Hello,

We run a small chain of nursery shops and would like a wooden rolling rattle of our own, for babies of about 6 to 18 months. A crawling child should be able to push it along the floor and go after it, or pick it up in one hand and shake it. Our customers want the child to see what makes the noise, so please keep that in plain view. We'd like at least five knocks in every turn, even at a slow push.

We expect to sell about 1,000 a year. It is a middle-priced product: people will pay for good wood, but not for a collector's piece.

It has to go into our gift box, which is 160 x 120 x 120 mm inside, and weigh no more than 260 g, because it will land on toes and faces. A small hand needs something to hold that is no thicker than 12 mm, with at least 15 mm clear beside it for the fingers. It should roll straight on bare floors and on rugs with a pile of up to 4 mm.

It will be chewed, dribbled on, thrown and wiped with a damp cloth, in heated rooms. Any finish must be safe in the mouth, and any edge a child can reach should be rounded to at least 3 mm.

It must pass the toy standard for under-threes. Our test house will pull on any part with 90 N and drop the toy from 1.36 m. Nothing that fits the small-parts cylinder, 31.7 mm across, may come loose. The toy must also not pass through the rattle gauge, a slot of 50 x 35 mm that is 30 mm deep.

Could you send us a proposal?

Kind regards,
Purchasing, nursery range

**Design reasoning**

**What a baby will do to it**

The toy is rolled, shaken, chewed and thrown. Three loads follow from the brief: 90 N pulling one part off another, 90 N across whatever the child holds, and a fall from 1.36 m. At the 260 g limit that fall carries 0.26 x 9.81 x 1.36 = 3.5 J, and it can land on one edge.

The hardest demand is that the noise-makers must be loose and visible, yet never come out.

**An open cage instead of a drum or a bar**

A closed drum with loose pieces inside would keep them safe, but it hides them and gives a small hand nothing to hold. A single bar between two wheels, with loose rings on it, is easy to grip. But the rings hang from the bar as the toy rolls and hardly knock, and one joint at each end takes every fall.

I choose two round end discs joined by a ring of dowels, with a loose ball inside. The discs are the wheels, the dowels are the grips, and the spaces between dowels are troughs that lift and drop the ball.

**A ball that tumbles and cannot escape**

Three 29 mm balls would fit, and on the dowel ring chosen below their centres would move about 19 mm at each tip. But a freed one is a small part, and a bad fall may break the cage. A ball over 44.5 mm is too big for the small-ball gauge even if it gets free. Three of 45 mm need 135 mm in a row, and the box leaves only 132 mm between 14 mm discs.

I take a single 46 mm ball. The price is that its centre moves only about 10 mm from one trough to the next, and it has no other ball to click against.

**Eight dowels on a 79 mm circle**

The clear gap between neighbouring dowels is 79 x sin 22.5° - 9.9 = 20.3 mm, so the ball is 25.7 mm too wide to pass. The weak place is mid-span, where a pressed ball wedges two dowels apart. A 90 N push there bends each one sideways by about 0.1 mm, which uses little of that margin.

Six dowels would leave a 29.6 mm gap and still hold the ball, but they give six knocks a turn instead of eight, and each disc has two fewer joints to take a fall. Ten dowels leave 14.5 mm, less than the finger room asked for.

The ball rests on two dowels. It tips over the lower one once the cage has rolled 33°, then again every 45°. It fills 46 mm of the 110 mm between the discs, so a lengthwise shake gives it 64 mm to run.

**How thick a dowel**

The dowels are beech, 9.9 mm in diameter, with the grain lengthwise. With 90 N at the middle of the 110 mm span and the ends taken as free to tilt, the stress is (90 x 110 / 4) / (π x 9.9³ / 32) = 26 MPa. Beech breaks at about 110 MPa. An 8 mm dowel would see 49 MPa, which leaves too little for a flaw in the grain. A 12 mm dowel is still within the grip limit, but its hole would run into the rounded rim.

**Discs that are wheels and sockets**

The discs are beech, 100 mm across and 14 mm thick. A dowel at the bottom clears the floor by 50 - 39.5 - 4.95 = 5.55 mm, enough for the rug. Discs of 120 mm would only just fit the box, and they add 69 g and take the toy to 307 g.

Each disc has eight blind holes, 10 mm in diameter and 10 mm deep, with 4 mm of wood under them. The outer face stays unbroken. Both rims are rounded to 5 mm, which leaves a 4 mm flat tread. The rounding starts at a radius of 45 mm and the holes reach 44.5 mm, so a 6 mm rounding would cut into their mouths.

**Glue that has somewhere to go**

Screws could work loose and become small parts, so the joints are glued with water-resistant PVA. The dowel is 0.1 mm under the hole's size, because a tight one scrapes the glue off as it goes in. It stops 0.5 mm short of the floor, which leaves a pocket for spare glue and for scatter in length. A 1 mm chamfer leads it in. Flutes pressed into the last 8 mm let air and glue rise.

The glued wall is π x 9.9 x 8.5 = 264 mm². If one joint took the whole 90 N, the shear would be 0.34 MPa, against the 3 MPa I allow.

**Making a thousand a year**

That means 2,000 discs, 8,000 dowels and 1,000 balls, too few to pay for special tooling.

- **Discs** are routed from planed board. Holes and tread are cut in one set-up so that the disc rolls true, and the holes all open on one face. The disc is then sanded all over.
- **Dowels** are sawn from bought sanded rod, then chamfered and fluted. Both ends are alike, so they go in either way round.
- **Balls** are turned on the end of a rod, parted off and tumbled smooth. They have no bore.

Rod, board, glue and a food-safe oil are bought in. Discs and balls are steamed to a reddish colour, and the dowels stay pale.

**Closing the cage**

1. Lay one disc with its holes up, put in the glue and push in the eight dowels.
2. Close a split comb round their free ends to hold them on the circle.
3. Drop in the ball. It cannot be added later.
4. Glue the second disc, turn its grain parallel to the first so that both shrink alike, guide it on and remove the comb.
5. Press the cage onto 110 mm spacer blocks until the glue cures. The blocks set the length, not the dowels.
6. Oil the whole toy, so that no glue face needs masking.

**Check against the brief**

- **Box:** met, at 138 x 100 x 100 mm.
- **Mass, 260 g:** met with selected wood. The 331 cm³ of beech weighs 238 g at 0.72 g/cm³ and 248 g at 0.75, and the rest is left for glue and oil. Wood of 0.78 would weigh 258 g and leave only 2 g for them, so stock over 0.75 is rejected.
- **Grip and finger room:** met, at 9.9 mm and 20.3 mm. The ball moves aside if it lies in the way.
- **Five knocks a turn:** eight tips by geometry; the sound is to be tested, as one ball that moves only 10 mm may knock softly.
- **Noise-makers in view:** met, through the 20.3 mm gaps all round the cage.
- **Rug:** met, with 5.55 mm under the lowest dowel.
- **Rolling straight:** to be tested after sanding.
- **Edges:** met, with 5 mm rims; the dowel ends are buried.
- **Rattle gauge:** met. A rim enters the 50 mm slot by only 50 - √(50² - 25²) = 6.7 mm.
- **90 N pull:** met by calculation, at 0.34 MPa in one joint and 26 MPa in a dowel; the test house confirms it.
- **Drop from 1.36 m, nothing loose:** not met by my estimate, still to be tested, and the main risk. A fall on a rim corner racks the dowels in their shallow holes. By a rough estimate, the edge pressure could reach several times the 10 MPa or so that beech takes. The 37 g ball also strikes the dowels from inside, with up to 0.5 J. If the cage does break, the ball is still too big for the small-ball gauge. Discs of 18 mm would allow deeper holes but bring the toy to 283 g. Before release, the joints must be made to hold this fall within the 260 g; the model still has the shallow holes.
- **The rest of the toy standard:** to be tested.
- **Mouth-safe finish and wiping:** to be tested. The toy can be wiped but not soaked.
- **Heated rooms:** not shown. Parallel grain lets the discs shrink alike, but dry air also shrinks each dowel in its hole. The wood's moisture at gluing has to be set before release, and the joints pulled again after drying.
- **Middle price:** not costed.

Two sizes have nothing to spare. Sanding can take the wood under the holes slightly below 4 mm. A large hole with a thin rod gives about 0.2 mm of play, thicker than the glue line should be, so rods are gauged before assembly.

design.py (build123d, millimetres) builds the pieces and their assembly, and ends with product, the parts list, where each made piece names the folder of its shop programs. Its other words: bodies: what moves as one, the first standing still; joins: how the copies of a body hold; joints: a tree, each at 0 in the pose drawn; rattles: tumbles in a closed room; rocks: how it rocks; order: each copy with the way it comes from, and how far; show: about six seconds of the product at work; slack: loose by nature, but captive; yearly: how many are made in a year; spec: the ratings, loads, sizes and flows of such a product; turn: leaves its place by turning.

FILE: design.py
"""Wooden rolling rattle: two discs and a ring of glued dowels cage a loose ball."""

from math import asin, cos, degrees, radians, sin

from build123d import *


DISC_D = 100
DISC_T = 14
RIM_R = 5
SPAN = 110  # between the discs, set by spacer blocks while the glue cures
PITCH_D = 79
DOWELS = 8  # evenly spaced
HOLE_D = 10
HOLE_DEPTH = 10  # blind, with a flat floor
GLUE_POCKET = 0.5  # under each dowel end, for spare glue and the scatter of lengths
GLUE_PLAY = 0.1  # the 10 mm rod comes sanded this much under size
DOWEL_CHAMFER = 1  # lead-in
FLUTE_L = 8  # a straight knurl on each buried end lets air and glue rise
FLUTE_PITCH = 1.2
FLUTE_DEPTH = 0.3  # pressed in
BALL_D = 46  # too big for the 44.5 mm small-ball gauge, even if the cage breaks
BALL_PLAY = 0.15  # the loose ball is drawn this far clear of the dowels it rests on

DOWEL_D = HOLE_D - GLUE_PLAY
DOWEL_L = SPAN + 2 * (HOLE_DEPTH - GLUE_POCKET)
AXIS_Z = DISC_D / 2
STEP = 360 / DOWELS
RING = PolarLocations(PITCH_D / 2, DOWELS, start_angle=STEP / 2)

# A ball rests on the two lowest dowels. Once the cage has rolled by TIP,
# the ball topples over one of them into the next trough.
TROUGH_Y = PITCH_D / 2 * sin(radians(STEP / 2))
TROUGH_Z = AXIS_Z - PITCH_D / 2 * cos(radians(STEP / 2))
CONTACT = (BALL_D + DOWEL_D) / 2 + BALL_PLAY
TIP = degrees(asin(TROUGH_Y / CONTACT))
SWING = 2 * TIP - STEP
BALL_Z = TROUGH_Z + CONTACT * cos(radians(TIP))

# Along the trough the ball runs this far from the middle, either way, to a disc.
RUN = (SPAN - BALL_D) / 2


def make_end_disc():
    """The inner face lies on z = 0; the grain runs along x."""
    with BuildPart() as disc:
        with BuildSketch():
            Circle(DISC_D / 2)
        extrude(amount=-DISC_T)
        fillet(disc.edges().filter_by(GeomType.CIRCLE), RIM_R)
        with Locations(RING.locations):
            Hole(HOLE_D / 2, HOLE_DEPTH)
    return disc.part


def make_dowel():
    with BuildPart() as dowel:
        with BuildSketch():
            Circle(DOWEL_D / 2)
        extrude(amount=DOWEL_L / 2, both=True)
        chamfer(dowel.edges().filter_by(GeomType.CIRCLE), DOWEL_CHAMFER)
    return dowel.part


def make_ball():
    with BuildPart() as ball:
        Sphere(BALL_D / 2)
    return ball.part


if __name__ == "__main__":
    disc, dowel, ball = make_end_disc(), make_dowel(), make_ball()
    axis = Location((0, 0, AXIS_Z), (0, 90, 0))
    assembly = Compound(children=[
        axis * Location((0, 0, -SPAN / 2)) * disc,  # End disc-1
        axis * Location((0, 0, SPAN / 2), (180, 0, 0)) * disc,  # End disc-2
        *[axis * place * dowel for place in RING],  # Dowel
        Location((0, 0, BALL_Z)) * ball,  # Ball-1
    ])

discs = ["End disc-1", "End disc-2"]
dowels = [f"Dowel-{n + 1}" for n in range(DOWELS)]

product = {
    "name": "Wooden rolling rattle, baby toy",
    "yearly": 1000,
    # All is sanded and oiled beech, steamed red for discs and ball; cherry and maple only name the colours
    "pieces": {
        "End disc": {"folder": "end_disc", "material": "beech", "finish": "cherry"},
        "Dowel": {"folder": "dowel", "material": "beech", "finish": "maple"},
        "Ball": {"folder": "ball", "material": "beech", "finish": "cherry", "rattles": True},
    },
    "bodies": {"cage": discs + dowels, "ball": ["Ball-1"]},
    "joins": [[rod, end, "glue"] for rod in dowels for end in discs],
    # The ball is free in the whole cage: it topples either way through all the troughs.
    # Here it topples over one dowel and runs from disc to disc
    "joints": [
        {"name": "ball", "type": "turn-slide", "on": "cage", "moves": "ball", "slack": True,
         "at": [0, -TROUGH_Y, TROUGH_Z], "axis": [1, 0, 0],
         "range": {"turn": [0, SWING], "slide": [-RUN, RUN]}},
    ],
    "rocks": {"axis": [1, 0, 0], "centre": [0, 0, AXIS_Z], "range": [-360, 360]},
    # The cage is glued bare, upright on the first disc, and oiled once it has cured. A split comb holds the dowels'
    # free ends in place for the second disc, which goes on with its grain parallel, so that both shrink alike.
    "order": [
        {"put": discs[:1]},
        {"put": dowels, "from": [1, 0, 0], "travel": 2 * HOLE_DEPTH},
        {"put": ["Ball-1"], "from": [1, 0, 0], "travel": DOWEL_L},
        {"put": discs[1:], "from": [1, 0, 0], "travel": 2 * HOLE_DEPTH},
    ],
    "show": [
        {"move": {"rock": TIP}, "seconds": 1, "steady": True},
        {"move": {"rock": TIP + 15, "ball.turn": SWING}, "seconds": 0.3, "steady": True},
        {"move": {"rock": TIP + STEP, "ball.slide": -RUN}, "seconds": 0.7, "steady": True},
        {"move": {"rock": STEP - TIP}, "seconds": 1.7, "steady": True},
        {"move": {"rock": STEP - TIP - 15, "ball.turn": 0}, "seconds": 0.3, "steady": True},
        {"move": {"rock": -TIP, "ball.slide": 0}, "seconds": 0.7, "steady": True},
        {"move": {"rock": 0}, "seconds": 1.3},
    ],
    "spec": {
        "size": [SPAN + 2 * DISC_T, DISC_D, DISC_D],
        "use": "toy",
        "drop_mm": 1360,
        "loads": [  # the toy standard's pull, on a disc and across a top dowel
            {"on": "End disc-2", "newtons": 90, "way": [1, 0, 0]},
            {"on": "Dowel-4", "newtons": 90, "way": [0, 0, -1]},
        ],
    },
}
